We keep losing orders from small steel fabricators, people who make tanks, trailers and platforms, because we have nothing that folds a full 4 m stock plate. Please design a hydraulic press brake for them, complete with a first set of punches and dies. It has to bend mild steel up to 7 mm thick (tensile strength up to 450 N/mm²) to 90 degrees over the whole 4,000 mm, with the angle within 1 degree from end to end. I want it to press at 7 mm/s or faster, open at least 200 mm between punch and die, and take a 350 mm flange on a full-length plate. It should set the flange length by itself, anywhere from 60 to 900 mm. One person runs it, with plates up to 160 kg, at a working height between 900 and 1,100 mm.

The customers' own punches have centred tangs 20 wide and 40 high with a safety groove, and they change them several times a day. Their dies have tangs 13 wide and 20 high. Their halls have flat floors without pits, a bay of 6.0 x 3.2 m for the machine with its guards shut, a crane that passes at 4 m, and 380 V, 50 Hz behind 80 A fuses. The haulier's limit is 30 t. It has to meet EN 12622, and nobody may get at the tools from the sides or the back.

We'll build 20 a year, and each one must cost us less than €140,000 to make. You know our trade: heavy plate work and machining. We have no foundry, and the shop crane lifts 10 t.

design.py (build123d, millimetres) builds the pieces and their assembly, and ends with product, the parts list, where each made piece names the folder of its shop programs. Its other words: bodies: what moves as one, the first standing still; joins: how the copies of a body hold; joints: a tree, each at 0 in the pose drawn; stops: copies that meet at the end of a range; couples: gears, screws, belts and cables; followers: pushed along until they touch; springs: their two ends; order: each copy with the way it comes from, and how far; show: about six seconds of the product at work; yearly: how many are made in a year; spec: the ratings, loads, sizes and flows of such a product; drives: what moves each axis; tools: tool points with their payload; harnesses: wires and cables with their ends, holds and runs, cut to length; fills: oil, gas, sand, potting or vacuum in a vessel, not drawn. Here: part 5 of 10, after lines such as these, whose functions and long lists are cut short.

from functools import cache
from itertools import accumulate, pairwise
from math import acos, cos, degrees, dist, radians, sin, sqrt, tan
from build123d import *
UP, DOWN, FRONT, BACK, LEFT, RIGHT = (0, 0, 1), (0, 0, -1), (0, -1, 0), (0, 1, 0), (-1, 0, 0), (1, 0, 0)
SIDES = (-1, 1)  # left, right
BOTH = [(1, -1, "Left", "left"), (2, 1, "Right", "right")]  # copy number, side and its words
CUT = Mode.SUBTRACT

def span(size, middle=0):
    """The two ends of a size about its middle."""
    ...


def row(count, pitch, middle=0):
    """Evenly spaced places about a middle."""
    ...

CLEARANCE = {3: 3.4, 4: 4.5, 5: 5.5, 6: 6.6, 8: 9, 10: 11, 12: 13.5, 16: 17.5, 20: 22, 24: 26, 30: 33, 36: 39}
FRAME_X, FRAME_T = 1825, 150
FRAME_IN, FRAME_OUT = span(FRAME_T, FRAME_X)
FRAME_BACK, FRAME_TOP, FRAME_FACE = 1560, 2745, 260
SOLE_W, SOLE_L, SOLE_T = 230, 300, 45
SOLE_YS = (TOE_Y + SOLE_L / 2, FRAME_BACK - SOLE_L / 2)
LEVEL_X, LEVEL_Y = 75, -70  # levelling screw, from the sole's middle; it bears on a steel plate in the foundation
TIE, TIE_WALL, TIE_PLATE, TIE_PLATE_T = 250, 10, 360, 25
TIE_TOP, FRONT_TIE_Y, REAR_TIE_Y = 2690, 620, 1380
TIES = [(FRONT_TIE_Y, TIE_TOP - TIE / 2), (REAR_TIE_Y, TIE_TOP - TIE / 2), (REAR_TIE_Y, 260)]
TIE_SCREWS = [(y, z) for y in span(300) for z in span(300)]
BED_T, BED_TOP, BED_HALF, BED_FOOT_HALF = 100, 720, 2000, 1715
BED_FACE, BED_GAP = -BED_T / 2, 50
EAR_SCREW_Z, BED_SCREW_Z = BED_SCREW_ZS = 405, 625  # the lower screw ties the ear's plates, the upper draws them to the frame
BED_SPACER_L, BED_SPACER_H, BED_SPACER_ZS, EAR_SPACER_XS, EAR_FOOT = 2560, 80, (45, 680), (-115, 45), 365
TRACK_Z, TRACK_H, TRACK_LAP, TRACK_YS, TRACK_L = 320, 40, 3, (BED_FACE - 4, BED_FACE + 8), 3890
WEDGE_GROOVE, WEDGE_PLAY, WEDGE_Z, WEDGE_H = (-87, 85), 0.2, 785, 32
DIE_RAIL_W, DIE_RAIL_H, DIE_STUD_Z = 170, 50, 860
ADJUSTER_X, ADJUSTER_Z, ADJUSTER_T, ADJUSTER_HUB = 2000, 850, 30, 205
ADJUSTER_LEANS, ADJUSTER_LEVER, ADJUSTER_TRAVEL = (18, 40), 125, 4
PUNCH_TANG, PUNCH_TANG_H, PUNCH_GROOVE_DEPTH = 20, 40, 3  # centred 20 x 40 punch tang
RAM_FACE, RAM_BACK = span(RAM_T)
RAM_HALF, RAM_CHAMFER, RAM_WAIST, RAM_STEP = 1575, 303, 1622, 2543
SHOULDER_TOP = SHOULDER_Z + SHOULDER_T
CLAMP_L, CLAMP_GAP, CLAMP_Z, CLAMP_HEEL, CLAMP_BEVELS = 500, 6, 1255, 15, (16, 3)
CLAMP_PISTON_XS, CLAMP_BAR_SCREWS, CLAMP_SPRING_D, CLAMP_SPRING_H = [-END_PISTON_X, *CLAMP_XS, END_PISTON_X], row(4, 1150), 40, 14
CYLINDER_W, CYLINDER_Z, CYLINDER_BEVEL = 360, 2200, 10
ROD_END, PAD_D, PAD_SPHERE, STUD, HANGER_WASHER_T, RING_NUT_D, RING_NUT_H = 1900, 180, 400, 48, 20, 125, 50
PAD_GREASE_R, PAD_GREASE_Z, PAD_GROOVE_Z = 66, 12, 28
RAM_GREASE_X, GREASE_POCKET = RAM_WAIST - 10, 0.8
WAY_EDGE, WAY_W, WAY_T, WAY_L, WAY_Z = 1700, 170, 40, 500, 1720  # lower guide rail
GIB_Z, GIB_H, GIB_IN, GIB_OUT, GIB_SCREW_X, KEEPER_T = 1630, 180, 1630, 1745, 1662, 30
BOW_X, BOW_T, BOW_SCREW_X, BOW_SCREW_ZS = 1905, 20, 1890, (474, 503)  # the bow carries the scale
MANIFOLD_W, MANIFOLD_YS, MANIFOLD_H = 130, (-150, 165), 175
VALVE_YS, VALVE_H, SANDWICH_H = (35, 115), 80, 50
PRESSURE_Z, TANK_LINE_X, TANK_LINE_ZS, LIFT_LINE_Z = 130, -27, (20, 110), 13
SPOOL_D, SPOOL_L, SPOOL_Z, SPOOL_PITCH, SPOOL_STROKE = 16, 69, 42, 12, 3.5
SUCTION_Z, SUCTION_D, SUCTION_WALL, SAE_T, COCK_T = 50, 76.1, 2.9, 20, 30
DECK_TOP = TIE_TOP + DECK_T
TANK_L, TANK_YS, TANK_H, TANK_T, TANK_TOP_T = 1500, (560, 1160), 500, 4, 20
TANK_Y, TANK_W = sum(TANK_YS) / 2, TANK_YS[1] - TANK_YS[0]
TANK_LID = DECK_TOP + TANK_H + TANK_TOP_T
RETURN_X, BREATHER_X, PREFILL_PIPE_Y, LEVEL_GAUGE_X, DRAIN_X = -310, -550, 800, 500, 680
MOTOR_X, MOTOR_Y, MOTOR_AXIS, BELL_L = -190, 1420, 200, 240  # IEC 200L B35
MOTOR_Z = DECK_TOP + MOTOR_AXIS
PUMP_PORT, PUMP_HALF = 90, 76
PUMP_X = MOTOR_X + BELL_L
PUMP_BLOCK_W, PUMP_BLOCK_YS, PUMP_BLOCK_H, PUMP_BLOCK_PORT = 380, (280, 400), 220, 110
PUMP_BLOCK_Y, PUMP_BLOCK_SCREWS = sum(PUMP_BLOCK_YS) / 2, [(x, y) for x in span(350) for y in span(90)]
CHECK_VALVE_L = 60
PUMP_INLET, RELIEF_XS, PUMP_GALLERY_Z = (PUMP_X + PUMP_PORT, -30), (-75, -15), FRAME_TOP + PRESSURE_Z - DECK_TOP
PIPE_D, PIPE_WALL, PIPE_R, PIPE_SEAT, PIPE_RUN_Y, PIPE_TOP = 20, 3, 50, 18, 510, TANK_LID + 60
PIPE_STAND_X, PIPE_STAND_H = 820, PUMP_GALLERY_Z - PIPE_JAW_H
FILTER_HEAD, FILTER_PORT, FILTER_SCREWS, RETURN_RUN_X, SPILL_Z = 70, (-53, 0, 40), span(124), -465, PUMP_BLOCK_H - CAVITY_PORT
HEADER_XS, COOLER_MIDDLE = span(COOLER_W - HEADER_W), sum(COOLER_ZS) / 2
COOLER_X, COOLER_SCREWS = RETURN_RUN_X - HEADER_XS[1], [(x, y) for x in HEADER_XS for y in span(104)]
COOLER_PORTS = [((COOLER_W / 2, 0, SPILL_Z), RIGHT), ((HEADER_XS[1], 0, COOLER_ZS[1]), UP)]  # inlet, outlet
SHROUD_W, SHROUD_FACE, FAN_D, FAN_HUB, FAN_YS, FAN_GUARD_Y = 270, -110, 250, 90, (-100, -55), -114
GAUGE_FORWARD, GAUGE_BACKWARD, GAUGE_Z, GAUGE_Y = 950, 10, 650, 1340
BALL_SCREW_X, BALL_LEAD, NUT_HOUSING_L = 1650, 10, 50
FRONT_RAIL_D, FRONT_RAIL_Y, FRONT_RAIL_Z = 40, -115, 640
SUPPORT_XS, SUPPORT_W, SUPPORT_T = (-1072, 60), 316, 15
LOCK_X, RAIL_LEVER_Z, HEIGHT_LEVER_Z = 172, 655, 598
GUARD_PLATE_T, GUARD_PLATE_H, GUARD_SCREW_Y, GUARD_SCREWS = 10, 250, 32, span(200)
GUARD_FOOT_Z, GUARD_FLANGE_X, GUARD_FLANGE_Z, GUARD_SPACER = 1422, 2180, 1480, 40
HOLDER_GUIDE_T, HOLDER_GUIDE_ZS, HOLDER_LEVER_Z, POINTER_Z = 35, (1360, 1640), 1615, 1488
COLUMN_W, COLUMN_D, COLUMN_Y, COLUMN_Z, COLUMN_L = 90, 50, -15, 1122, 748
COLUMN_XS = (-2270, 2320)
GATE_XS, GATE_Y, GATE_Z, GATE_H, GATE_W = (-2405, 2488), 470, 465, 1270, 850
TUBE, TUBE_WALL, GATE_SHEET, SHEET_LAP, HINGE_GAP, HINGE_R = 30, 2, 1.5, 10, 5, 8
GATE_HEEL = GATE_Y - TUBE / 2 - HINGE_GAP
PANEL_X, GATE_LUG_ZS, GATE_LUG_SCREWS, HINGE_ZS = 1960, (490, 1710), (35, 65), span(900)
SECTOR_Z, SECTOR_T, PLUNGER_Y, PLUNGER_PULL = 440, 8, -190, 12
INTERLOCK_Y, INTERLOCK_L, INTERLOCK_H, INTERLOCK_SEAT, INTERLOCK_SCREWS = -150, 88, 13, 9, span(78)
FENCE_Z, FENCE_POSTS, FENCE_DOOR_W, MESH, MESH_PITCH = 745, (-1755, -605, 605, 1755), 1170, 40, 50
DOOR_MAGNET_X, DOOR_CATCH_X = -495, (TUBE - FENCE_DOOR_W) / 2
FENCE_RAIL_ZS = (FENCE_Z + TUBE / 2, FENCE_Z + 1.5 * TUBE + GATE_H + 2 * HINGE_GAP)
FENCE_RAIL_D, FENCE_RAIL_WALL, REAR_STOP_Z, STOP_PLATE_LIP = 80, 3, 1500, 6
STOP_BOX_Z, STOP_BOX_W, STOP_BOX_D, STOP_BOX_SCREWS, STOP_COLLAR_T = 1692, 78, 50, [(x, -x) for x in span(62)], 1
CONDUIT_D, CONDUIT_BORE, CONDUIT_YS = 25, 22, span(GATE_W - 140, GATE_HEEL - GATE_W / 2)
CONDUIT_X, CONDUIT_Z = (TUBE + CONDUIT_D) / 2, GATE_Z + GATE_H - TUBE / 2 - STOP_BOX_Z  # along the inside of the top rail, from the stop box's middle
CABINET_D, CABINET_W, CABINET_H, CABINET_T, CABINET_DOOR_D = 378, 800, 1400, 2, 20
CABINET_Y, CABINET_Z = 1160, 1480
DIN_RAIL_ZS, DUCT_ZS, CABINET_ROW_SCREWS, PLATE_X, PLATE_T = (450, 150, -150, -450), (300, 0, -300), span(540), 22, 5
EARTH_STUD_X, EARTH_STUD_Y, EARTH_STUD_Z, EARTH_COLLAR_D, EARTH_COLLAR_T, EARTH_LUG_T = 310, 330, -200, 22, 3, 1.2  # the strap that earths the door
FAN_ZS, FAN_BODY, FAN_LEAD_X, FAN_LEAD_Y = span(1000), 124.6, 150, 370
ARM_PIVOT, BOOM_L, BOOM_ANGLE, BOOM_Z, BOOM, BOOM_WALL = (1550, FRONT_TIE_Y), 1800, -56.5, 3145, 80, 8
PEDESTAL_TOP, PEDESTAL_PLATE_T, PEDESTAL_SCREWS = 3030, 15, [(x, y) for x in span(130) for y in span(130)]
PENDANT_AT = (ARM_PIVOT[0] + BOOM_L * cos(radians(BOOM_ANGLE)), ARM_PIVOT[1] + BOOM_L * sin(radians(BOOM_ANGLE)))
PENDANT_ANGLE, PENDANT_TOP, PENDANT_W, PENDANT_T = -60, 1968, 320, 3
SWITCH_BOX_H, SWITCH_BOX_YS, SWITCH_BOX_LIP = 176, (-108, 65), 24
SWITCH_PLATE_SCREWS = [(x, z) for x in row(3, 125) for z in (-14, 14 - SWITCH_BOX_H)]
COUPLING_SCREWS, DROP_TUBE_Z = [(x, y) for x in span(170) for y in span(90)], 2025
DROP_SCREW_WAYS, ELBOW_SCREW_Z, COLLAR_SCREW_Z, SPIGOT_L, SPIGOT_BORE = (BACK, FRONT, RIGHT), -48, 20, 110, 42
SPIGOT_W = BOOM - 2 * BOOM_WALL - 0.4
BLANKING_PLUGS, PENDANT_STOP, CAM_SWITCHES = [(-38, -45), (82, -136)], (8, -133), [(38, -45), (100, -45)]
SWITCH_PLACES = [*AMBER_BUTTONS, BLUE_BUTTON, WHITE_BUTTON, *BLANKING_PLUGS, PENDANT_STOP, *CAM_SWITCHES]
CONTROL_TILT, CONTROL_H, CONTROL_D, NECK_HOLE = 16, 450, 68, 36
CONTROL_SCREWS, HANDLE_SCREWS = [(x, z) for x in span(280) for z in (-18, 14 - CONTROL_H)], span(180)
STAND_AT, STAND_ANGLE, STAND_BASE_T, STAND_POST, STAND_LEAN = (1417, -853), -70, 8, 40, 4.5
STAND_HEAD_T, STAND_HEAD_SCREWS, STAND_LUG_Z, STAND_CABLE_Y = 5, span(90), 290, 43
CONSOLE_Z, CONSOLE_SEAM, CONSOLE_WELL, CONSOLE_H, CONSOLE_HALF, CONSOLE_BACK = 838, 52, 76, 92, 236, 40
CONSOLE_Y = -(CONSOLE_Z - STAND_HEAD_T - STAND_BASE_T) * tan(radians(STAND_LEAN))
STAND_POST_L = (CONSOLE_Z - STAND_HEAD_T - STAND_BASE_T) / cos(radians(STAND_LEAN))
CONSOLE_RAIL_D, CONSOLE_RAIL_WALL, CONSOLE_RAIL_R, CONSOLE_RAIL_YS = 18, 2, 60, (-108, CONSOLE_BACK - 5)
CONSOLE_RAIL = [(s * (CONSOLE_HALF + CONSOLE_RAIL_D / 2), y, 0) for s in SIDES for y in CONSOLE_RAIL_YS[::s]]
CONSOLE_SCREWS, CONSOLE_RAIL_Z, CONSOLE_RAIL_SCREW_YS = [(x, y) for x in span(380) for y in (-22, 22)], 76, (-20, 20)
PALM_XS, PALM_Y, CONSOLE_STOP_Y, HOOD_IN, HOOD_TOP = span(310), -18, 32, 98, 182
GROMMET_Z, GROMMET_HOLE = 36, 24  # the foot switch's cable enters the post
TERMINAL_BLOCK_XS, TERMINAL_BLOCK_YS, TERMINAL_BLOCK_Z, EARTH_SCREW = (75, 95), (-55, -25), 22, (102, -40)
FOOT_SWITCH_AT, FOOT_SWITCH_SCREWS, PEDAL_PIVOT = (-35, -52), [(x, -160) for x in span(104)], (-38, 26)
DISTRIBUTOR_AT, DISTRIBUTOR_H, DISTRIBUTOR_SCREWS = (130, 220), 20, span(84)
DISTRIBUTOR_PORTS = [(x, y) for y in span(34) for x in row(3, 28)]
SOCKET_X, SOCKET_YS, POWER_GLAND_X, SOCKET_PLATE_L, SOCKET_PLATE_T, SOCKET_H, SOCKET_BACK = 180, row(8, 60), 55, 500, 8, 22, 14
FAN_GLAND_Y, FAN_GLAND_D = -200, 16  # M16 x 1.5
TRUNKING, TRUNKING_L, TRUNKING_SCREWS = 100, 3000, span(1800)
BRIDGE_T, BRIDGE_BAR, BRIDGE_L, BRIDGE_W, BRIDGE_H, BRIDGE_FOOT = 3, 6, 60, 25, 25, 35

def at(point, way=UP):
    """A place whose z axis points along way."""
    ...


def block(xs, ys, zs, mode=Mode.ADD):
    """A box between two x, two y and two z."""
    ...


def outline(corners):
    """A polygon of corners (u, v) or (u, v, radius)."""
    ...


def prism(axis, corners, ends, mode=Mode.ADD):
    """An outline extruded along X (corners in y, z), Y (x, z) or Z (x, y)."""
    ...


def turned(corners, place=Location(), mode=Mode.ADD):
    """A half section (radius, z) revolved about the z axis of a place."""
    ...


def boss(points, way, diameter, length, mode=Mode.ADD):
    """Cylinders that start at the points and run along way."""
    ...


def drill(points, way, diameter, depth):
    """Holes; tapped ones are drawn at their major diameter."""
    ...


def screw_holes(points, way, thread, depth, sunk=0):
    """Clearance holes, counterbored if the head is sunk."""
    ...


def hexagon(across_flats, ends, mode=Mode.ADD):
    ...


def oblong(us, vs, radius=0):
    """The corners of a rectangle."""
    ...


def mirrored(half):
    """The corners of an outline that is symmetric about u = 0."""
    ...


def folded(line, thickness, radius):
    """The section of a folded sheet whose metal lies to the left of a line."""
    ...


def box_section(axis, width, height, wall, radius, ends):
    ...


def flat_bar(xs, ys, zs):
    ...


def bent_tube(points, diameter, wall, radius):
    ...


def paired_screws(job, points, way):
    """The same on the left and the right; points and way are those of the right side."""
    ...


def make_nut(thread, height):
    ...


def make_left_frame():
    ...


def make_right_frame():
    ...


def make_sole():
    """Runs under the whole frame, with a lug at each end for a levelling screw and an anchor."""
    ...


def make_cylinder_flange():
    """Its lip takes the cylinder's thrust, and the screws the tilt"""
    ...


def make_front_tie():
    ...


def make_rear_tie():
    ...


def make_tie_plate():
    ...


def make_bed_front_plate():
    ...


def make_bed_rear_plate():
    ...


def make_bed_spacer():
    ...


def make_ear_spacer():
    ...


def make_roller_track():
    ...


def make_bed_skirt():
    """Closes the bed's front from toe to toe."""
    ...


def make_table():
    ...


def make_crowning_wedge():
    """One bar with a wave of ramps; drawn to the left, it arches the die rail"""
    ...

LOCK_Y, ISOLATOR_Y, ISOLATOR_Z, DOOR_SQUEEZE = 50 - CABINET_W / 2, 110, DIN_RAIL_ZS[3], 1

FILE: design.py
@cache
def make_earth_nut():
    """DIN 6923 M6; the teeth under its flange are left off"""
    with BuildPart() as nut:
        turned([(0, 0), (7.1, 0), (7.1, 1.1), (4.5, 2.2), (0, 2.2)])
        hexagon(10, (0, 6))
        drill([(0, 0, 0)], UP, 6, 6)
    return nut.part


def wire_outlets(width, middle):
    """Where the bunches of wires leave a unit: one for each 60 of its width."""
    count = max(1, int(width // 60))
    return row(count, width / count, middle)


# Switchgear on the rails: what is bought, grams, width, height, depth, rail, places along it
SWITCHGEAR = {
    "Main switch": ("main switch 3-pole 380 V 100 A with door shaft", 700, 80, 90, 70, 3, [ISOLATOR_Y]),
    "Main fuse": ("fuse base 3-pole with 80 A fuses", 900, 105, 90, 90, 3, [205]),
    "Contactor": ("contactor 3-pole 40 A, coil 220 V", 1100, 55, 115, 130, 0, [210, 150, 90]),
    "Overload relay": ("thermal overload relay 28 to 40 A", 350, 55, 100, 115, 0, [-140]),
    "Star-delta timer": ("star-delta timer 220 V", 120, 22.5, 100, 90, 0, [-85]),
    "Breaker": ("circuit breaker 3-pole 10 A, curve D", 350, 54, 90, 70, 2, [170]),
    "Clamp breaker": ("motor-protective circuit breaker 3-pole 1 to 1.6 A", 300, 54, 90, 70, 2, [228]),
    "Motor terminal": ("terminal block 7-way 16 mm2 with earth", 300, 90, 70, 60, 0, [0]),
    "Fan terminal": ("terminal block 3-way 2.5 mm2 with earth", 40, 20, 70, 60, 0, [FAN_GLAND_Y]),
    "Control transformer": ("control transformer 380/220 V 630 VA with a 3 A fuse", 7500, 150, 140, 130, 1, [-200]),
    "Power supply": ("power supply 24 V 20 A", 1300, 70, 130, 125, 1, [-60]),
    "Servo drive": ("servo drive 750 W with safe torque off", 1700, 70, 170, 180, 1, [50]),
    "Valve amplifier": ("proportional valve amplifier 24 V", 200, 45, 100, 115, 1, [150, 205]),
    "Safety relay": ("two-channel safety relay 24 V", 350, 90, 100, 120, 2, [-235, -140]),
    "Axis module": ("CNC axis and input-output module 24 V", 900, 220, 125, 90, 2, [25]),
    "Terminal strip": ("terminal strip 40-way 6 mm2 with fuse and earth terminals", 450, 250, 60, 48, 3, [-170]),
    "Mains terminal": ("terminal block 5-way 35 mm2 with earth", 400, 80, 75, 65, 3, [0]),
}


@cache
def make_switchgear(width, height, depth):
    with BuildPart() as unit:
        prism("Y", [(x, z) for z, x in mirrored([(0, 7.5), (17.5, 7.5), (17.5, 6.5), (15, 6.5), (15, 3), (height / 2, 3), (height / 2, 0.7 * depth),
                                                 (height / 4, 0.7 * depth), (height / 4, depth)])], span(width))
    return unit.part


def make_main_switch(width, height, depth):
    """Its shaft ends in a blade, which the handle takes when the door is shut."""
    handle = CABINET_FACE - FRAME_OUT - PLATE_X - DEVICE_DEPTH
    with BuildPart() as switch:
        add(make_switchgear(width, height, depth))
        block((depth, handle - 1), span(10), span(10))
        block((handle - 1, handle + 8), span(10), span(4))
    return switch.part


def switchgear(name, make=make_switchgear):
    width, height, depth, rail, ys = SWITCHGEAR[name][2:]
    return [CABINET * Pos(PLATE_X, y, DIN_RAIL_ZS[rail]) * make(width, height, depth) for y in ys]


@cache
def make_filter_fan():
    with BuildPart() as fan:
        block(span(150), (0, 6), span(150))
        block(span(FAN_BODY), (-60, 0), span(FAN_BODY))
        block(span(126.4), (-8, -CABINET_T), span(30))
        for z in row(9, 14):
            block(span(125), (2, 6), span(7, z), CUT)
    return fan.part


# Panel devices, 22 device; the panel's face is z = 0

DEVICE_DEPTH, DEVICE_PANEL_T = 40, 2


def panel_device(front):
    turned([(0, -DEVICE_DEPTH), (10, -DEVICE_DEPTH), (10, -16), (11, -16), (11, 0), *front])


@cache
def make_push_button():
    with BuildPart() as button:
        panel_device([(14.5, 0), (14.5, 10), (11.5, 10), (11.5, 13, 2), (0, 13)])
    return button.part


@cache
def make_blanking_plug():
    with BuildPart() as plug:
        panel_device([(14.5, 0), (14.5, 3, 2), (0, 3)])
    return plug.part


@cache
def make_stop_button():
    with BuildPart() as button:
        panel_device([(11, STOP_COLLAR_T), (15, STOP_COLLAR_T), (15, 26), (19, 32), (19, 46, 6), (0, 46)])
    return button.part


@cache
def make_palm_button():
    with BuildPart() as button:
        panel_device([(15, 0), (15, 14), (32, 16), (32, 27, 8), (0, 27)])
    return button.part


@cache
def make_cam_switch():
    with BuildPart() as switch:
        panel_device([(15, 0), (15, 14, 2), (0, 14)])
        prism("Z", mirrored([(9, -52, 5), (20, -24), (24, -24), (24, 24, 3)]), (0, 6))
        prism("Z", oblong((-28, 16), span(9), 3), (6, 28))
        boss([(0, -38, 6)], UP, 16, 5)
    return switch.part


def make_isolator():
    with BuildPart() as switch:
        panel_device([(30, 0), (30, 20, 3), (0, 20)])
        prism("Z", oblong(span(88), span(88), 6), (0, 6))
        prism("Z", oblong(span(76), span(16), 5), (6, 42))
        block(span(4.4), span(20), (-DEVICE_DEPTH, 10 - DEVICE_DEPTH), CUT)
    return switch.part


# Pendant; the boom runs along +x

@cache
def make_pedestal_plate(tapped):
    with BuildPart() as plate:
        prism("Z", oblong(span(160), span(160), 10), (0, PEDESTAL_PLATE_T))
        drill([(0, 0, 0)], UP, 60, PEDESTAL_PLATE_T)
        drill([(x, y, 0) for x, y in PEDESTAL_SCREWS], UP, 10 if tapped else CLEARANCE[10], PEDESTAL_PLATE_T)
    return plate.part


def make_pedestal_foot():
    return make_pedestal_plate(False)


def make_pedestal_head():
    return make_pedestal_plate(True)


def make_pedestal():
    with BuildPart() as tube:
        turned(oblong((51.15, 57.15), (0, PEDESTAL_TOP - TIE_TOP - 2 * PEDESTAL_PLATE_T)))
        drill([(0, 0, 230)], BACK, 50, 60)  # cable outlet
    return tube.part


def bevelled(width, bevel):
    """A square with its corners cut off."""
    half = width / 2
    return mirrored([(half - bevel, -half), (half, bevel - half), (half, half - bevel), (half - bevel, half)])


def boom_socket(axis, ends):
    prism(axis, bevelled(BOOM + 0.4, 12), ends, CUT)


def make_swivel_base():
    with BuildPart() as base:
        prism("Z", oblong(span(160), span(160), 10), (0, 15))
        turned([(30, 0), (65, 0), (65, 45), (38, 45), (38, 66), (30, 66)])
        drill([(0, 0, 0)], UP, 60, 15)
        screw_holes([(x, y, 0) for x, y in PEDESTAL_SCREWS], UP, 10, 15)
    return base.part


def make_swivel_head():
    """The boom's axis is z = 0."""
    low = PEDESTAL_TOP + 45 - BOOM_Z
    with BuildPart() as head:
        turned([(0, low), (65, low), (65, 50, 20), (0, 50)])
        prism("X", oblong(span(96), span(96), 16), (0, 150))
        boom_socket("X", (70, 150))
        drill([(0, 0, low)], UP, 76.1, 95)
        drill([(0, 0, 0)], RIGHT, 60, 70)
        screw_holes([(115, 48, 0)], FRONT, 8, 10)
    return head.part


def boom_profile(axis, ends):
    prism(axis, bevelled(BOOM, 12), ends)
    prism(axis, bevelled(BOOM - 2 * BOOM_WALL, 8), ends, CUT)


def drop_spigot(ends, screw_z):
    """Reaches into the drop tube. Three screws pass through socket and tube into it, so the pendant hangs on their shanks in double shear."""
    prism("Z", bevelled(SPIGOT_W, 8), ends)
    prism("Z", bevelled(SPIGOT_BORE, 4), ends, CUT)
    for way in DROP_SCREW_WAYS:
        drill([(0, 0, screw_z)], way, 8, BOOM)
        screw_holes([Vector(0, 0, screw_z) + Vector(way) * BOOM / 2], way, 8, BOOM)


def make_boom():
    with BuildPart() as tube:
        boom_profile("X", (70, BOOM_L - 55))
        drill([(x, 0, 0) for x in (115, BOOM_L - 80)], BACK, 8, BOOM)
    return tube.part


def make_boom_elbow():
    with BuildPart() as elbow:
        prism("Y", [(-105, 46), (46, 46, 70), (46, -62), (-46, -62), (-46, -46), (-105, -46)], span(92))
        fillet([e for e in elbow.edges() if abs(e.center().Y) > 45 and (e.center().Z > 20 or e.center().X > 20)], 12)
        boom_socket("X", (-105, -55))
        boom_socket("Z", (-62, -28))
        prism("Y", [(-60, 30), (30, 30, 55), (30, -30), (-60, -30)], span(60), CUT)
        block((-30, 50), span(56), (-26, 50), CUT)
        screw_holes([(-80, 46, 0)], FRONT, 8, 10)
        for s in SIDES:
            block((-30, 24), (s * SPIGOT_BORE / 2, s * BOOM / 2), (-28, -10))
        drop_spigot((-28 - SPIGOT_L, -28), ELBOW_SCREW_Z)
    return elbow.part


def make_elbow_cap():
    """Shuts the window through which the cables are led round the corner."""
    with BuildPart() as cap:
        prism("Y", [(-40, 49), (49, 49, 73), (49, -32), (46, -32), (46, 46, 70), (-40, 46)], span(72))
        prism("Y", [(-28, 47), (47, 47, 71), (47, -25), (27, -25), (27, 27, 51), (-28, 27)], span(55.8))
        prism("Y", [(-28, 29.9), (-20, 29.6), (-20, 27), (-28, 27)], span(57.2))
        prism("Y", [(-30, 46), (46, 46, 70), (46, -30), (-30, -30)], span(52), CUT)
    return cap.part


def make_drop_tube():
    with BuildPart() as tube:
        boom_profile("Z", (DROP_TUBE_Z - BOOM_Z, -28))
        for way in DROP_SCREW_WAYS:
            drill([(0, 0, z) for z in (ELBOW_SCREW_Z, DROP_TUBE_Z + COLLAR_SCREW_Z - BOOM_Z)], way, 8.5, BOOM)
    return tube.part


def make_coupling_collar():
    """The drop tube stands on z = 0."""
    with BuildPart() as collar:
        turned([(30, -40), (38, -40), (38, -10), (63, -10), (63, 30), (56, 40), (30, 40)])
        boom_socket("Z", (0, 40))
        drop_spigot((-8, SPIGOT_L), COLLAR_SCREW_Z)
        for way in DROP_SCREW_WAYS:
            drill([Vector(0, 0, COLLAR_SCREW_Z) + Vector(way) * 48], way, 17, 20)
    return collar.part


def make_coupling_flange():
    top = DROP_TUBE_Z - 10 - PENDANT_TOP
    with BuildPart() as flange:
        loft([outline(oblong(span(200), span(124), 10)), Pos(Z=12) * outline(oblong(span(196), span(124), 10)), Pos(Z=28) * outline(oblong(span(130), span(120), 10))], ruled=True)
        boss([(0, 0, 20)], UP, 118, top - 20)
        drill([(0, 0, 0)], UP, 76.1, top)
        drill([(x, y, 0) for x, y in COUPLING_SCREWS], UP, 6, 11)
    return flange.part


def make_switch_box():
    """Top and back in one fold; its top is z = 0."""
    front, back = SWITCH_BOX_YS
    with BuildPart() as box:
        prism("X", folded([(back, SWITCH_BOX_LIP - SWITCH_BOX_H), (back, 0), (front, 0), (front, -SWITCH_BOX_LIP)], PENDANT_T, 3), span(PENDANT_W - 2 * PENDANT_T))
        drill([(0, 0, 0)], DOWN, 60, PENDANT_T)
        screw_holes([(x, y, 0) for x, y in COUPLING_SCREWS], DOWN, 6, PENDANT_T)
        drill([(x, front, z) for x, z in SWITCH_PLATE_SCREWS[::2]], BACK, 4, PENDANT_T)
    return box.part


def make_switch_box_floor():
    """Its rear lip is butt-welded to the box's back"""
    (front, back), low = SWITCH_BOX_YS, -SWITCH_BOX_H
    with BuildPart() as floor:
        prism("X", folded([(front, low + SWITCH_BOX_LIP), (front, low), (back, low), (back, low + SWITCH_BOX_LIP)], PENDANT_T, 3), span(PENDANT_W - 2 * PENDANT_T))
        drill([(x, front, z) for x, z in SWITCH_PLATE_SCREWS[1::2]], BACK, 4, PENDANT_T)
        drill([(0, front + CONTROL_D / 2, low)], UP, NECK_HOLE, PENDANT_T)
    return floor.part


@cache
def make_switch_box_side():
    with BuildPart() as side:
        prism("X", oblong(SWITCH_BOX_YS, (-SWITCH_BOX_H, 0), 6), span(PENDANT_T))
        drill([(-PENDANT_T / 2, y, z) for y in row(3, 50, sum(SWITCH_BOX_YS) / 2) for z in span(46, -SWITCH_BOX_H / 2)], RIGHT, 12, PENDANT_T)
    return side.part


def make_switch_plate():
    with BuildPart() as plate:
        prism("Y", oblong(span(PENDANT_W - 4), (2 - SWITCH_BOX_H, -2), 6), (-2, 0))
        drill([(x, 0, z) for x, z in SWITCH_PLACES], FRONT, 22.5, 2)  # 22 hole
        screw_holes([(x, 0, z) for x, z in SWITCH_PLATE_SCREWS], FRONT, 4, 2)
    return plate.part


CONTROL_RISE = CONTROL_D * tan(radians(CONTROL_TILT))  # the housing leans, and its top is level


def make_control_housing():
    """The origin is the middle of its top front edge."""
    level = Rot(X=CONTROL_TILT)
    with BuildPart() as case:
        prism("X", folded([(0, 24 - CONTROL_H), (0, -CONTROL_H), (CONTROL_D, -CONTROL_H), (CONTROL_D, CONTROL_RISE), (0, 0), (0, -28)], PENDANT_T, 3), span(PENDANT_W - 2 * PENDANT_T))
        drill([(x, 0, z) for x, z in CONTROL_SCREWS], BACK, 4, PENDANT_T)
        screw_holes([(x, CONTROL_D / 2, -CONTROL_H) for x in HANDLE_SCREWS], UP, 6, PENDANT_T)
        with Locations(level * Pos(Y=CONTROL_D / 2)):
            Cylinder(NECK_HOLE / 2, 2 * PENDANT_T, mode=CUT)
    return case.part


@cache
def make_control_cheek():
    with BuildPart() as cheek:
        prism("X", [(0, -CONTROL_H, 6), (CONTROL_D, -CONTROL_H, 6), (CONTROL_D, CONTROL_RISE, 6), (0, 0, 6)], span(PENDANT_T))
    return cheek.part


SCREEN_W, SCREEN_H, SCREEN_Z = 200, 150, -144


def make_control_panel():
    keys = [*[(x, -250) for x in row(6, 34)], *[(x, z) for x in row(3, 22, -105) for z in (-284, -305, -348, -384)], (-105, -326),
            *[(x, z) for x in row(4, 22, -15) for z in row(4, 21, -316)], (-48, -384), (-26, -384),
            *[(x, z) for x in row(4, 23, 90) for z in (-284, -318)], (62, -386), (100, -386), (124, -386)]
    with BuildPart() as panel:
        prism("Y", oblong(span(PENDANT_W - 16), (5 - CONTROL_H, -8), 5), (-5, 0))
        block(span(270), (0, 45), (40 - CONTROL_H, -40))
        prism("Y", oblong(span(SCREEN_W + 16), span(SCREEN_H + 16, SCREEN_Z), 5), (-7, -5))
        block(span(SCREEN_W), (-7, -2), span(SCREEN_H, SCREEN_Z), CUT)
        with Locations(*[(x, -6, z) for x, z in keys]):
            Box(15, 4, 15)
        screw_holes([(x, 0, z) for x, z in CONTROL_SCREWS], FRONT, 4, 5)
    return panel.part


def make_screen():
    return flat_bar(span(SCREEN_W - 3), (-4, -2), span(SCREEN_H - 3))


def make_pendant_handle():
    with BuildPart() as handle:
        for x in HANDLE_SCREWS:
            prism("X", [(14, 0), (-14, 0), (-18, -60), (4, -66), (14, -14)], span(18, x))
        boss([(-108, -7, -64)], RIGHT, 28, 216)
        drill([(x, 0, 0) for x in HANDLE_SCREWS], DOWN, 6, 12)
    return handle.part


# Operator's stand; the origin is under the foot of its post, and the operator stands at -y

def make_stand_base():
    with BuildPart() as base:
        prism("Z", mirrored([(235, -310, 10), (235, -130, 20), (70, 90, 20)]), (0, STAND_BASE_T))
        drill([(FOOT_SWITCH_AT[0] + x, FOOT_SWITCH_AT[1] + y, 0) for x, y in FOOT_SWITCH_SCREWS], UP, 6, STAND_BASE_T)
    return base.part


def make_stand_post():
    """Along its own axis, with both ends cut to the lean."""
    length, skew = STAND_POST_L, STAND_POST * tan(radians(STAND_LEAN))
    with BuildPart() as post:
        box_section("Z", STAND_POST, STAND_POST, TUBE_WALL, 2 * TUBE_WALL, (-10, length + 10))
        prism("X", [(-STAND_POST, skew), (STAND_POST, -skew), (STAND_POST, length - skew), (-STAND_POST, length + skew)], span(2 * STAND_POST), Mode.INTERSECT)
        drill([(0, 0, GROMMET_Z)], FRONT, GROMMET_HOLE, STAND_POST)
    return post.part


def make_grommet():
    hole, rim = GROMMET_HOLE / 2, GROMMET_HOLE / 2 + 3
    with BuildPart() as grommet:
        turned([(9, -TUBE_WALL - 3, 2), (rim, -TUBE_WALL - 3, 2), (rim, -TUBE_WALL), (hole, -TUBE_WALL), (hole, 0), (rim, 0), (rim, 3, 2), (9, 3, 2)])
    return grommet.part


def make_stand_head():
    with BuildPart() as plate:
        prism("Z", oblong(span(120), span(50), 5), (-STAND_HEAD_T, 0))
        drill([(0, 0, 0)], DOWN, 25.5, STAND_HEAD_T)
        screw_holes([(x, 0, 0) for x in STAND_HEAD_SCREWS], DOWN, 6, STAND_HEAD_T)
    return plate.part


def make_stand_lug():
    with BuildPart() as lug:
        prism("Z", mirrored([(16, STAND_POST / 2 - STAND_CABLE_Y), (19, 19, 15)]), (0, STAND_BASE_T))
        drill([(0, 0, 0)], UP, 25, STAND_BASE_T)
    return lug.part


@cache
def make_cable_gland(thread, cable, spiral=0):
    """Metric gland; the thread points to -z, the bend guard of so many turns to +z."""
    with BuildPart() as gland:
        turned([(0, -8), (thread / 2, -8), (thread / 2, 9), (thread / 2 + 2, 9), (thread / 2 + 2, 30, 6), (0, 30)])
        for ends in ((0, 5), (9, 22)):
            hexagon(thread + 5, ends)
        if spiral:
            boss([(0, 0, 30)], UP, cable + 3, 14 * spiral)
            boss([(0, 0, 36 + 14 * k) for k in range(spiral)], UP, thread + 3, 8)
        drill([(0, 0, -8)], UP, cable, 38 + 14 * spiral)
    return gland.part


def console_plan(z, half, front, end, inset=0):
    """The desk's outline at a height: its middle stands out to the front and the back."""
    return Pos(Z=z) * outline(mirrored([(112, front + inset, 30), (half - inset, end + inset, 16 - inset), (half - inset, CONSOLE_BACK - inset, 10 - inset),
                                        (HOOD_IN, CONSOLE_BACK - inset, 10), (60, CONSOLE_BACK + 26 - inset, 10)]))


def make_console_base():
    with BuildPart() as tray:
        loft([console_plan(0, 212, -73, -35), console_plan(CONSOLE_SEAM, 218, -79, -41)])
        loft([console_plan(3, 212, -73, -35, 3), console_plan(CONSOLE_SEAM, 218, -79, -41, 3)], mode=CUT)
        block(span(110), (-20, 60), (0, 12))
        block((TERMINAL_BLOCK_XS[0], EARTH_SCREW[0] + 7), TERMINAL_BLOCK_YS, (0, TERMINAL_BLOCK_Z))
        drill([(*EARTH_SCREW, TERMINAL_BLOCK_Z)], DOWN, 4, 11)
        boss([(x, y, 0) for x, y in CONSOLE_SCREWS], UP, 14, CONSOLE_SEAM)
        screw_holes([(x, y, 0) for x, y in CONSOLE_SCREWS], UP, 5, CONSOLE_SEAM)
        drill([(x, 0, 0) for x in STAND_HEAD_SCREWS], UP, 6, 12)
        drill([(0, y, 0) for y in (0, STAND_CABLE_Y)], UP, 25, 12)
    return tray.part


def make_console_terminal():
    """Joins the foot switch's cable; its earth terminal has a foot that is screwed to the desk"""
    with BuildPart() as terminal:
        block(TERMINAL_BLOCK_XS, TERMINAL_BLOCK_YS, (0, 24))
        block((TERMINAL_BLOCK_XS[1], EARTH_SCREW[0] + 6), span(12, EARTH_SCREW[1]), (0, 1.5))
        screw_holes([(*EARTH_SCREW, 0)], UP, 4, 1.5)
    return terminal.part


def make_console_cover():
    """Each hood is open to the front and the side, so that only a hand reaches its button."""
    with BuildPart() as room:
        extrude(console_plan(CONSOLE_SEAM, 218, -79, -41, 3), CONSOLE_H - 2 - CONSOLE_SEAM, dir=UP)
        block(span(2 * HOOD_IN + 6), span(200), (CONSOLE_WELL - 2, CONSOLE_H), CUT)
    with BuildPart() as cover:
        loft([console_plan(CONSOLE_SEAM, 221, -82, -44), console_plan(66, CONSOLE_HALF, -88, -62), console_plan(84, CONSOLE_HALF, -88, -62),
              console_plan(CONSOLE_H, CONSOLE_HALF, -80, -54)], ruled=True)
        add(room.part, mode=CUT)
        block(span(2 * HOOD_IN), span(200), (CONSOLE_WELL, CONSOLE_H), CUT)
        for s in SIDES:
            inner, outer = s * HOOD_IN, s * CONSOLE_HALF
            prism("X", [(-78, CONSOLE_H), (CONSOLE_BACK, CONSOLE_H), (CONSOLE_BACK - 4, HOOD_TOP - 6, 6), (-72, HOOD_TOP + 6)], (inner, outer))
            prism("X", [(-90, CONSOLE_H), (CONSOLE_BACK - 3, CONSOLE_H), (CONSOLE_BACK - 7, HOOD_TOP - 9, 3), (-90, HOOD_TOP + 5)], (inner + 3 * s, outer - 3 * s), CUT)
            prism("Z", [(inner + 3 * s, -90), (inner + 3 * s, -72), (outer - 50 * s, -8, 60), (outer, -6), (outer, -90)], (CONSOLE_H, HOOD_TOP + 10), CUT)
            drill([(outer, y, CONSOLE_RAIL_Z) for y in CONSOLE_RAIL_SCREW_YS], (-s, 0, 0), 6, 12)
        boss([(x, y, CONSOLE_SEAM) for x, y in CONSOLE_SCREWS], UP, 14, CONSOLE_H - CONSOLE_SEAM - 1)
        drill([(x, y, CONSOLE_SEAM) for x, y in CONSOLE_SCREWS], UP, 5, 17)
        drill([*[(x, PALM_Y, CONSOLE_H) for x in PALM_XS], (0, CONSOLE_STOP_Y, CONSOLE_WELL)], DOWN, 22.5, 2)  # 22 hole
    return cover.part


def make_console_rail():
    reach = CONSOLE_HALF + CONSOLE_RAIL_D
    with BuildPart() as rail:
        add(bent_tube(CONSOLE_RAIL, CONSOLE_RAIL_D, CONSOLE_RAIL_WALL, CONSOLE_RAIL_R))
        screw_holes([(-reach, y, 0) for y in CONSOLE_RAIL_SCREW_YS], RIGHT, 6, 2 * reach)
    return rail.part


def make_foot_switch():
    """Base of the safety foot switch; the origin is under the middle of its back."""
    with BuildPart() as case:
        prism("Z", oblong(span(120), (-215, 0), 8), (0, 4))
        prism("Z", oblong(span(120), (-112, 0), 8), (0, 48))
        block(span(84.4), (-112, PEDAL_PIVOT[0] + 15), (4, 48), CUT)
        boss([(-50, *PEDAL_PIVOT)], RIGHT, 10, 100)
        for s in SIDES:
            boss([(s * 60, *PEDAL_PIVOT)], (s, 0, 0), 24, 2)
        boss([(-FOOT_SWITCH_AT[0], 0, 32)], BACK, 18, 8)
        screw_holes([(x, -70, 0) for x in span(100)], UP, 5, 48, 8)
        screw_holes([(x, y, 0) for x, y in FOOT_SWITCH_SCREWS], UP, 6, 4)
    return case.part


def hood_section(y, half, top, foot=4):
    return Plane.XZ.offset(-y) * outline(mirrored([(half - 6, foot), (half, 55, 60), (half - 12, top, 22)]))


def make_foot_switch_hood():
    with BuildPart() as hood:
        loft([hood_section(-228, 76, 140), hood_section(-135, 76, 136), hood_section(-112.5, 70, 114)], ruled=True)
        loft([hood_section(-228, 73, 137, 0), hood_section(-136, 73, 133, 0), hood_section(-116, 67, 111, 0)], ruled=True, mode=CUT)
        loft([Plane.XZ.offset(-y) * outline(mirrored([(60, 48), (half, top, 12)])) for y, half, top in ((-114, 56, 108), (-20, 54, 100), (0, 52, 80))], ruled=True)
        prism("X", [(-228, 150), (-206, 150), (-228, 45)], span(160), CUT)
        prism("X", [(-228, 0), (-210, 0), (-228, 40)], span(160), CUT)
        drill([(x, -70, 48) for x in span(100)], UP, 5, 14)
    return hood.part


def make_pedal():
    with BuildPart() as pedal:
        block(span(84), (-128, 0), span(8))
        boss([(-42, 0, 0)], RIGHT, 22, 84)
        drill([(-42, 0, 0)], RIGHT, 10.1, 84)
    return pedal.part


# What holds and joins the cables

@cache
def make_distributor():
    """Six M12 sockets on one moulded-in cable."""
    with BuildPart() as box:
        prism("Z", oblong(span(96), span(60), 6), (0, DISTRIBUTOR_H))
        drill([(x, y, DISTRIBUTOR_H) for x, y in DISTRIBUTOR_PORTS], DOWN, 12, 1)
        screw_holes([(x, 0, 0) for x in DISTRIBUTOR_SCREWS], UP, 4, DISTRIBUTOR_H)
    return box.part


@cache
def make_socket_plate():
    with BuildPart() as plate:
        prism("Z", oblong((POWER_GLAND_X - 40, SOCKET_X + 40), span(SOCKET_PLATE_L), 5), (0, SOCKET_PLATE_T))
        drill([(SOCKET_X, y, 0) for y in SOCKET_YS], UP, 25, SOCKET_PLATE_T)  # M25 x 1.5
        drill([(POWER_GLAND_X, 0, 0)], UP, 40, SOCKET_PLATE_T)  # M40 x 1.5
    return plate.part


def make_roof_plate():
    with BuildPart() as plate:
        add(make_socket_plate())
        drill([(POWER_GLAND_X, FAN_GLAND_Y, 0)], UP, FAN_GLAND_D, SOCKET_PLATE_T)
    return plate.part


@cache
def make_socket():
    with BuildPart() as socket:
        turned([(0, -SOCKET_BACK), (12.5, -SOCKET_BACK), (12.5, 0), (11.5, 6), (11.5, SOCKET_H), (9.5, SOCKET_H), (9.5, SOCKET_H - 1), (0, SOCKET_H - 1)])
        hexagon(30, (0, 6))
    return socket.part


def make_trunking():
    with BuildPart() as duct:
        box_section("X", TRUNKING, TRUNKING, 1, 3, span(TRUNKING_L))
        screw_holes([(x, -TRUNKING / 2, 0) for x in TRUNKING_SCREWS], BACK, 6, 1)
        drill([(x, TRUNKING / 2, 0) for x in TRUNKING_SCREWS], FRONT, 20, 1)
    return duct.part


@cache
def make_cable_bridge():
    """Folded from strip and welded on by its two feet; cables are tied to its narrow bar, which runs along x."""
    leg, toe, under = BRIDGE_L / 2, BRIDGE_L / 2 + BRIDGE_FOOT, BRIDGE_H - BRIDGE_T / 2
    with BuildPart() as bridge:
        prism("Y", folded([(-toe, 0), (-leg, 0), (-leg, under), (leg, under), (leg, 0), (toe, 0)], BRIDGE_T, BRIDGE_T), span(BRIDGE_W))
        for s in SIDES:
            prism("Z", oblong(span(BRIDGE_L + 6 * BRIDGE_T), (s * BRIDGE_BAR / 2, s * BRIDGE_W), 3), (0, 2 * BRIDGE_H), CUT)
    return bridge.part


# Where the modules stand

TURNED_OVER = (Rot(Y=180), Location())  # the same piece on the left and on the right
TURNED_ROUND = (Rot(Z=180), Location())
SOLES = [Pos(s * (FRAME_IN + SOLE_W / 2), 0, SOLE_T / 2) * turn for s, turn in zip(SIDES, TURNED_OVER)]
CYLINDERS = [Pos(s * FRAME_X, 0, CYLINDER_Z) for s in SIDES]
PISTONS = [Pos(s * FRAME_X, 0, ROD_END) for s in SIDES]
VALVE_SEATS = [Pos(s * FRAME_X, 0, FRAME_TOP) for s in SIDES]
SPOOL_VALVES = [Pos(0, VALVE_YS[0], MANIFOLD_H), Pos(0, VALVE_YS[1], MANIFOLD_H + SANDWICH_H)]
SOLENOID = Pos(50, 0, SPOOL_Z)
GIBS = [Pos(s * GIB_SCREW_X, 0, GIB_Z) * turn for s, turn in zip(SIDES, TURNED_OVER)]
INNER_FACES = [Pos(s * FRAME_IN, 0, GAUGE_Z) * turn for s, turn in zip(SIDES, TURNED_OVER)]
SCREW_AXES = [Pos(s * BALL_SCREW_X, 0, GAUGE_Z) for s in SIDES]
BEARING_BLOCKS = [place * turn for place, turn in zip(SCREW_AXES, TURNED_OVER)]
ADJUSTERS = [Pos(s * ADJUSTER_X, -DIE_RAIL_W / 2, ADJUSTER_Z) * Rot(Y=lean - 90) * Rot(X=90) for s, lean in zip(SIDES, ADJUSTER_LEANS)]
CLAMP_PISTONS = [at((x, -PUNCH_TANG / 2, CLAMP_Z), BACK) for x in CLAMP_PISTON_XS]
SUPPORTS = [Pos(X=x) for x in SUPPORT_XS]
COLUMNS = [Pos(x, COLUMN_Y, COLUMN_Z) for x in COLUMN_XS]
GUIDE_XS = [x - s * COLUMN_W / 2 for s, x in zip(SIDES, COLUMN_XS)]
POINTERS = [Pos(x - s * 27, COLUMN_Y - 23, POINTER_Z) for s, x in zip(SIDES, GUIDE_XS)]
GATE_MIDDLE, GATE_RAIL_ZS = GATE_Z + GATE_H / 2, span(GATE_H - TUBE)
SECTORS = [Pos(x, GATE_Y, SECTOR_Z + SECTOR_T / 2) * turn for x, turn in zip(GATE_XS, TURNED_OVER)]
GATE_PIVOTS = [(x + s * (TUBE / 2 + HINGE_R), GATE_HEEL + HINGE_GAP / 2, GATE_MIDDLE) for s, x in zip(SIDES, GATE_XS)]
PANEL_XS = [(x + s * PANEL_X) / 2 for s, x in zip(SIDES, GATE_XS)]
FENCE_Y, FENCE_MIDDLE = FRAME_BACK + TUBE / 2, sum(FENCE_RAIL_ZS) / 2
FENCE_PIVOT = ((FENCE_DOOR_W + HINGE_GAP) / 2, FRAME_BACK + TUBE + HINGE_R, FENCE_MIDDLE)
DOOR_STOP = Pos(0, FRAME_BACK, FENCE_MIDDLE + GATE_RAIL_ZS[1])
CABINET = Pos(FRAME_OUT, CABINET_Y, CABINET_Z)
CABINET_FACE = FRAME_OUT + CABINET_D + CABINET_T + CABINET_DOOR_D
CABINET_PIVOT = (FRAME_OUT + CABINET_D - 2, CABINET_Y + CABINET_W / 2 + HINGE_R, CABINET_Z)
EARTH_STUDS = [CABINET * at((EARTH_STUD_X, CABINET_W / 2 - CABINET_T, EARTH_STUD_Z), FRONT), CABINET * at((CABINET_D + CABINET_DOOR_D, EARTH_STUD_Y, EARTH_STUD_Z), LEFT)]
HINGES = [Pos(*pivot) * Pos(Z=z) * turn for pivot, turn in (*zip(GATE_PIVOTS, TURNED_OVER), (FENCE_PIVOT, Rot(Z=-90) * Rot(Y=180)), (CABINET_PIVOT, Rot(Z=90))) for z in HINGE_ZS]
INTERLOCKS = [*[Pos(x, GATE_Y + INTERLOCK_Y, SECTOR_Z + SECTOR_T) for x in GATE_XS], DOOR_STOP * Pos(DOOR_MAGNET_X, -SECTOR_T) * Rot(X=90)]
MAGNETS = [*[at((x, GATE_Y + INTERLOCK_Y, GATE_Z), DOWN) for x in GATE_XS], DOOR_STOP * at((DOOR_MAGNET_X, 0, 0), FRONT)]
TANK, MOTOR, PUMP = Pos(0, TANK_Y, DECK_TOP), Pos(MOTOR_X, MOTOR_Y, MOTOR_Z), Pos(PUMP_X, MOTOR_Y, MOTOR_Z)
PUMP_BLOCK_TOP, PREFILL_Z = DECK_TOP + PUMP_BLOCK_H, FRAME_TOP + SUCTION_Z
TANK_PORTS = [*[Pos(s * TANK_L / 2, PREFILL_PIPE_Y, PREFILL_Z) * Rot(Z=90 * s) * Rot(X=90) for s in SIDES], Pos(PUMP_X + PUMP_PORT, TANK_YS[1], MOTOR_Z) * Rot(X=-90)]
COCKS = [port * Pos(Z=SAE_T) for port in TANK_PORTS]
COCK_FLANGES = [cock * Pos(Z=COCK_T) for cock in COCKS]
END_FLANGES = [*[Pos(s * FRAME_X, MANIFOLD_YS[1], PREFILL_Z) * Rot(X=-90) for s in SIDES], PUMP * Pos(PUMP_PORT, -PUMP_HALF) * Rot(X=90)]
PIPE_FLANGES = [*COCK_FLANGES[:2], *END_FLANGES[:2]]
FITTINGS = [at((s * x, y, FRAME_TOP + PRESSURE_Z), BACK) for x, y in ((FRAME_X, MANIFOLD_YS[1]), (PUMP_BLOCK_PORT, PUMP_BLOCK_YS[1])) for s in SIDES]

PIPE_RESTS = [Pos(s * PIPE_STAND_X, PIPE_RUN_Y, FRAME_TOP + PRESSURE_Z) for s in SIDES]
PUMP_BLOCK, COOLER = (Pos(x, PUMP_BLOCK_Y, DECK_TOP) for x in (0, COOLER_X))
COOLER_FAN = COOLER * at((0, FAN_GUARD_Y, COOLER_MIDDLE), BACK)
CHECK_VALVE = PUMP_BLOCK * Pos(*PUMP_INLET, PUMP_BLOCK_H)
MAIN_FITTINGS = [CHECK_VALVE * Pos(Z=CHECK_VALVE_L), PUMP * Pos(PUMP_PORT, 0, PUMP_HALF),
                 PUMP_BLOCK * at((-PUMP_BLOCK_W / 2, 0, SPILL_Z), LEFT), *[COOLER * at(*port) for port in COOLER_PORTS], Pos(RETURN_X, TANK_Y, TANK_LID) * at(FILTER_PORT, LEFT)]
GREASE_POINTS = [*[Pos(s * RAM_GREASE_X, 0, RAM_STEP) for s in SIDES], *[at((s * FRAME_X, PAD_D / 2 - 1, SHOULDER_TOP + PAD_GREASE_Z), BACK) for s in SIDES],
                 *[at((s * (WAY_EDGE + WAY_W), FRAME_FACE - WAY_T / 2, WAY_Z), (s, 0, 0)) for s in SIDES]]
BOOM_ROOT = Pos(*ARM_PIVOT, BOOM_Z) * Rot(Z=BOOM_ANGLE)
BOOM_TIP = BOOM_ROOT * Pos(X=BOOM_L)
PENDANT = Pos(*PENDANT_AT, PENDANT_TOP) * Rot(Z=PENDANT_ANGLE)
CONTROL = PENDANT * Pos(0, SWITCH_BOX_YS[0], -SWITCH_BOX_H) * Rot(X=-CONTROL_TILT)
STAND = Pos(*STAND_AT) * Rot(Z=STAND_ANGLE)
CONSOLE = STAND * Pos(0, CONSOLE_Y, CONSOLE_Z)
POST = STAND * Pos(Z=STAND_BASE_T) * Rot(X=STAND_LEAN)
FOOT_SWITCH = STAND * Pos(*FOOT_SWITCH_AT, STAND_BASE_T)
RAIL_LEVER_TIP = FRONT_RAIL_Y - sqrt((FRONT_RAIL_D / 2) ** 2 - (RAIL_LEVER_Z - 5 - FRONT_RAIL_Z) ** 2)


def on_switch_plate(place):
    return PENDANT * Pos(place[0], SWITCH_BOX_YS[0] - 2, place[1]) * Rot(X=90)


DISTRIBUTORS = [place * Pos(*DISTRIBUTOR_AT) for place in VALVE_SEATS]
SOCKET_PLATES = [CABINET * Rot(X=turn) * Pos(Z=CABINET_H / 2) for turn in (180, 0)]  # floor, roof
SOCKETS = [place * Pos(SOCKET_X, s * y, SOCKET_PLATE_T) for s, place in zip(SIDES, SOCKET_PLATES) for y in SOCKET_YS]
POWER_GLANDS = [place * Pos(POWER_GLAND_X, 0, SOCKET_PLATE_T) for place in SOCKET_PLATES]
FAN_GLAND = POWER_GLANDS[1] * Pos(Y=FAN_GLAND_Y)
TRUNKINGS = [Pos(0, *place) * turn * Pos(Y=(TIE + TRUNKING) / 2) for place, turn in zip((TIES[2], TIES[0]), TURNED_ROUND)]  # low, high
BRIDGES = {  # name: the copy it is welded to, and its place
    **{f"{Side} {name}": (f"{Side} frame-1", Pos(s * FRAME_OUT, y, z) * Rot(Y=90 * s) * Rot(Z=turn))
       for k, s, Side, side in BOTH for name, y, z, turn in (("scale", 340, 1620, 0), ("shoulder", 630, 2280, -45 * s), ("guard", 560, 1110, 90), ("foot", 800, 560, 0))},
    **{f"{Side} head": (f"Guard plate-{k + 2}", Pos(s * (GUARD_FLANGE_X + GUARD_PLATE_T / 2), RAM_BACK, GUARD_FLANGE_Z - 60) * Rot(X=-90) * Rot(Z=90)) for k, s, Side, side in BOTH},
    **{f"{Side} gate": (f"{Side} panel rail-1", Pos(s * 2150, GATE_Y, GATE_Z) * Rot(X=180)) for k, s, Side, side in BOTH},
    "Stop": ("Left panel rail-2", Pos(-2150, GATE_Y, GATE_Z + GATE_H)),
    **{f"Motor {k}": ("Rear tie-1", Pos(x, REAR_TIE_Y, TIE_TOP)) for k, x in enumerate((1080, 1450), 1)},
    **{f"Servo {k}": ("Rear tie-2", Pos(x, REAR_TIE_Y, TIES[2][1] + TIE / 2)) for k, x in enumerate((500, 1200), 1)},
    **{name: ("Deck-1", Pos(x, y, DECK_TOP)) for name, x, y in (("Deck", 600, 400), ("Cooler", -200, 460), ("Motor", 680, REAR_TIE_Y))},
    "Tie": ("Front tie-1", Pos(1150, FRONT_TIE_Y, TIE_TOP) * Rot(Z=60)),
    "Stop drop": ("Left frame-1", Pos(-FRAME_OUT, 800, 1300) * Rot(Y=-90)),
    "Clamp": ("Front tie-1", Pos(1250, FRONT_TIE_Y - TIE / 2, TIES[0][1]) * Rot(X=90) * Rot(Z=90)),
    **{f"Fence {k}": ("Fence rail-2", Pos(x, FRAME_BACK, FENCE_RAIL_ZS[1]) * Rot(X=90)) for k, x in enumerate([*row(3, 300, 100), *row(3, 340, 1190)], 1)},
}
STOP_BOXES = [Pos(GATE_XS[0], GATE_HEEL - GATE_W - SECTOR_T, STOP_BOX_Z),
              Pos(FENCE_POSTS[2] - SECTOR_T / 2, FRAME_BACK - STOP_BOX_W / 2 - STOP_PLATE_LIP, REAR_STOP_Z) * Rot(Z=-90)]
STOP_GLANDS = [box * at((CONDUIT_X, 0, CONDUIT_Z), BACK) for box in STOP_BOXES]
CONDUIT_ENDS = [at((GATE_XS[0] + CONDUIT_X, y, STOP_BOX_Z + CONDUIT_Z), way) for y, way in zip(CONDUIT_YS, (FRONT, BACK))]
GATE_STOP, REAR_STOP = (box * at((0, -STOP_BOX_D, 0), FRONT) for box in STOP_BOXES)
STOP_BUTTONS = [GATE_STOP, on_switch_plate(PENDANT_STOP), CONSOLE * Pos(0, CONSOLE_STOP_Y, CONSOLE_WELL), REAR_STOP]
PALM_BUTTONS = [CONSOLE * Pos(x, PALM_Y, CONSOLE_H) for x in PALM_XS]
DOOR_LOCK, ISOLATOR = at((CABINET_FACE, CABINET_Y + LOCK_Y, CABINET_Z), RIGHT), at((CABINET_FACE, CABINET_Y + ISOLATOR_Y, CABINET_Z + ISOLATOR_Z), RIGHT)
NUTTED_DEVICES = [*[on_switch_plate(place) for place in SWITCH_PLACES], *PALM_BUTTONS, STOP_BUTTONS[2], DOOR_LOCK, ISOLATOR]


if __name__ == "__main__":
    assembly = Compound(children=[
        Pos(X=-FRAME_X) * make_left_frame(),  # Left frame-1
        Pos(X=FRAME_X) * make_right_frame(),  # Right frame-1
        *[place * make_sole() for place in SOLES],  # Sole
        *paired_screws("Levelling screw", [(FRAME_IN + SOLE_W / 2 + LEVEL_X, y + LEVEL_Y, 70) for y in SOLE_YS], UP),  # Levelling screw
        *[Pos(s * (FRAME_IN + SOLE_W / 2 + LEVEL_X), y + LEVEL_Y, SOLE_T) * make_nut(30, 15) for s in SIDES for y in SOLE_YS],  # Levelling nut
        *[place * make_cylinder_flange() for place in CYLINDERS],  # Cylinder flange
        Pos(0, *TIES[0]) * make_front_tie(),  # Front tie-1
        *[Pos(0, y, z) * make_rear_tie() for y, z in TIES[1:]],  # Rear tie
        *[Pos(s * (FRAME_IN - TIE_PLATE_T / 2), y, z) * make_tie_plate() for y, z in TIES for s in SIDES],  # Tie plate
        *paired_screws("Tie screw", [(FRAME_IN - TIE_PLATE_T, y + u, z + v) for y, z in TIES for u, v in TIE_SCREWS], LEFT),  # Tie screw

        Location() * make_bed_front_plate(),  # Bed front plate-1
        Pos(Y=BED_T + BED_GAP) * make_bed_rear_plate(),  # Bed rear plate-1
        *[Pos(0, (BED_T + BED_GAP) / 2, z) * make_bed_spacer() for z in BED_SPACER_ZS],  # Bed spacer
        *[Pos(s * FRAME_X, (BED_T + BED_GAP) / 2) * turn * make_ear_spacer() for s, turn in zip(SIDES, TURNED_ROUND)],  # Ear spacer
        Pos(Z=TRACK_Z) * make_roller_track(),  # Roller track-1
        Pos(Y=BED_FACE) * make_bed_skirt(),  # Bed skirt-1
        *paired_screws("Ear screw", [(FRAME_X, BED_FACE + 36, EAR_SCREW_Z)], FRONT),  # Cap screw M36x160
        *paired_screws("Bed screw", [(FRAME_X, BED_FACE + 36, BED_SCREW_Z)], FRONT),  # Bed screw
        *paired_screws("Bed face screw", [(BOW_SCREW_X, BED_FACE + 12, z) for z in BOW_SCREW_ZS], FRONT),  # Bed face screw
        Pos(Z=BED_TOP) * make_table(),  # Table-1
        Pos(Z=WEDGE_Z) * make_crowning_wedge(),  # Crowning wedge-1
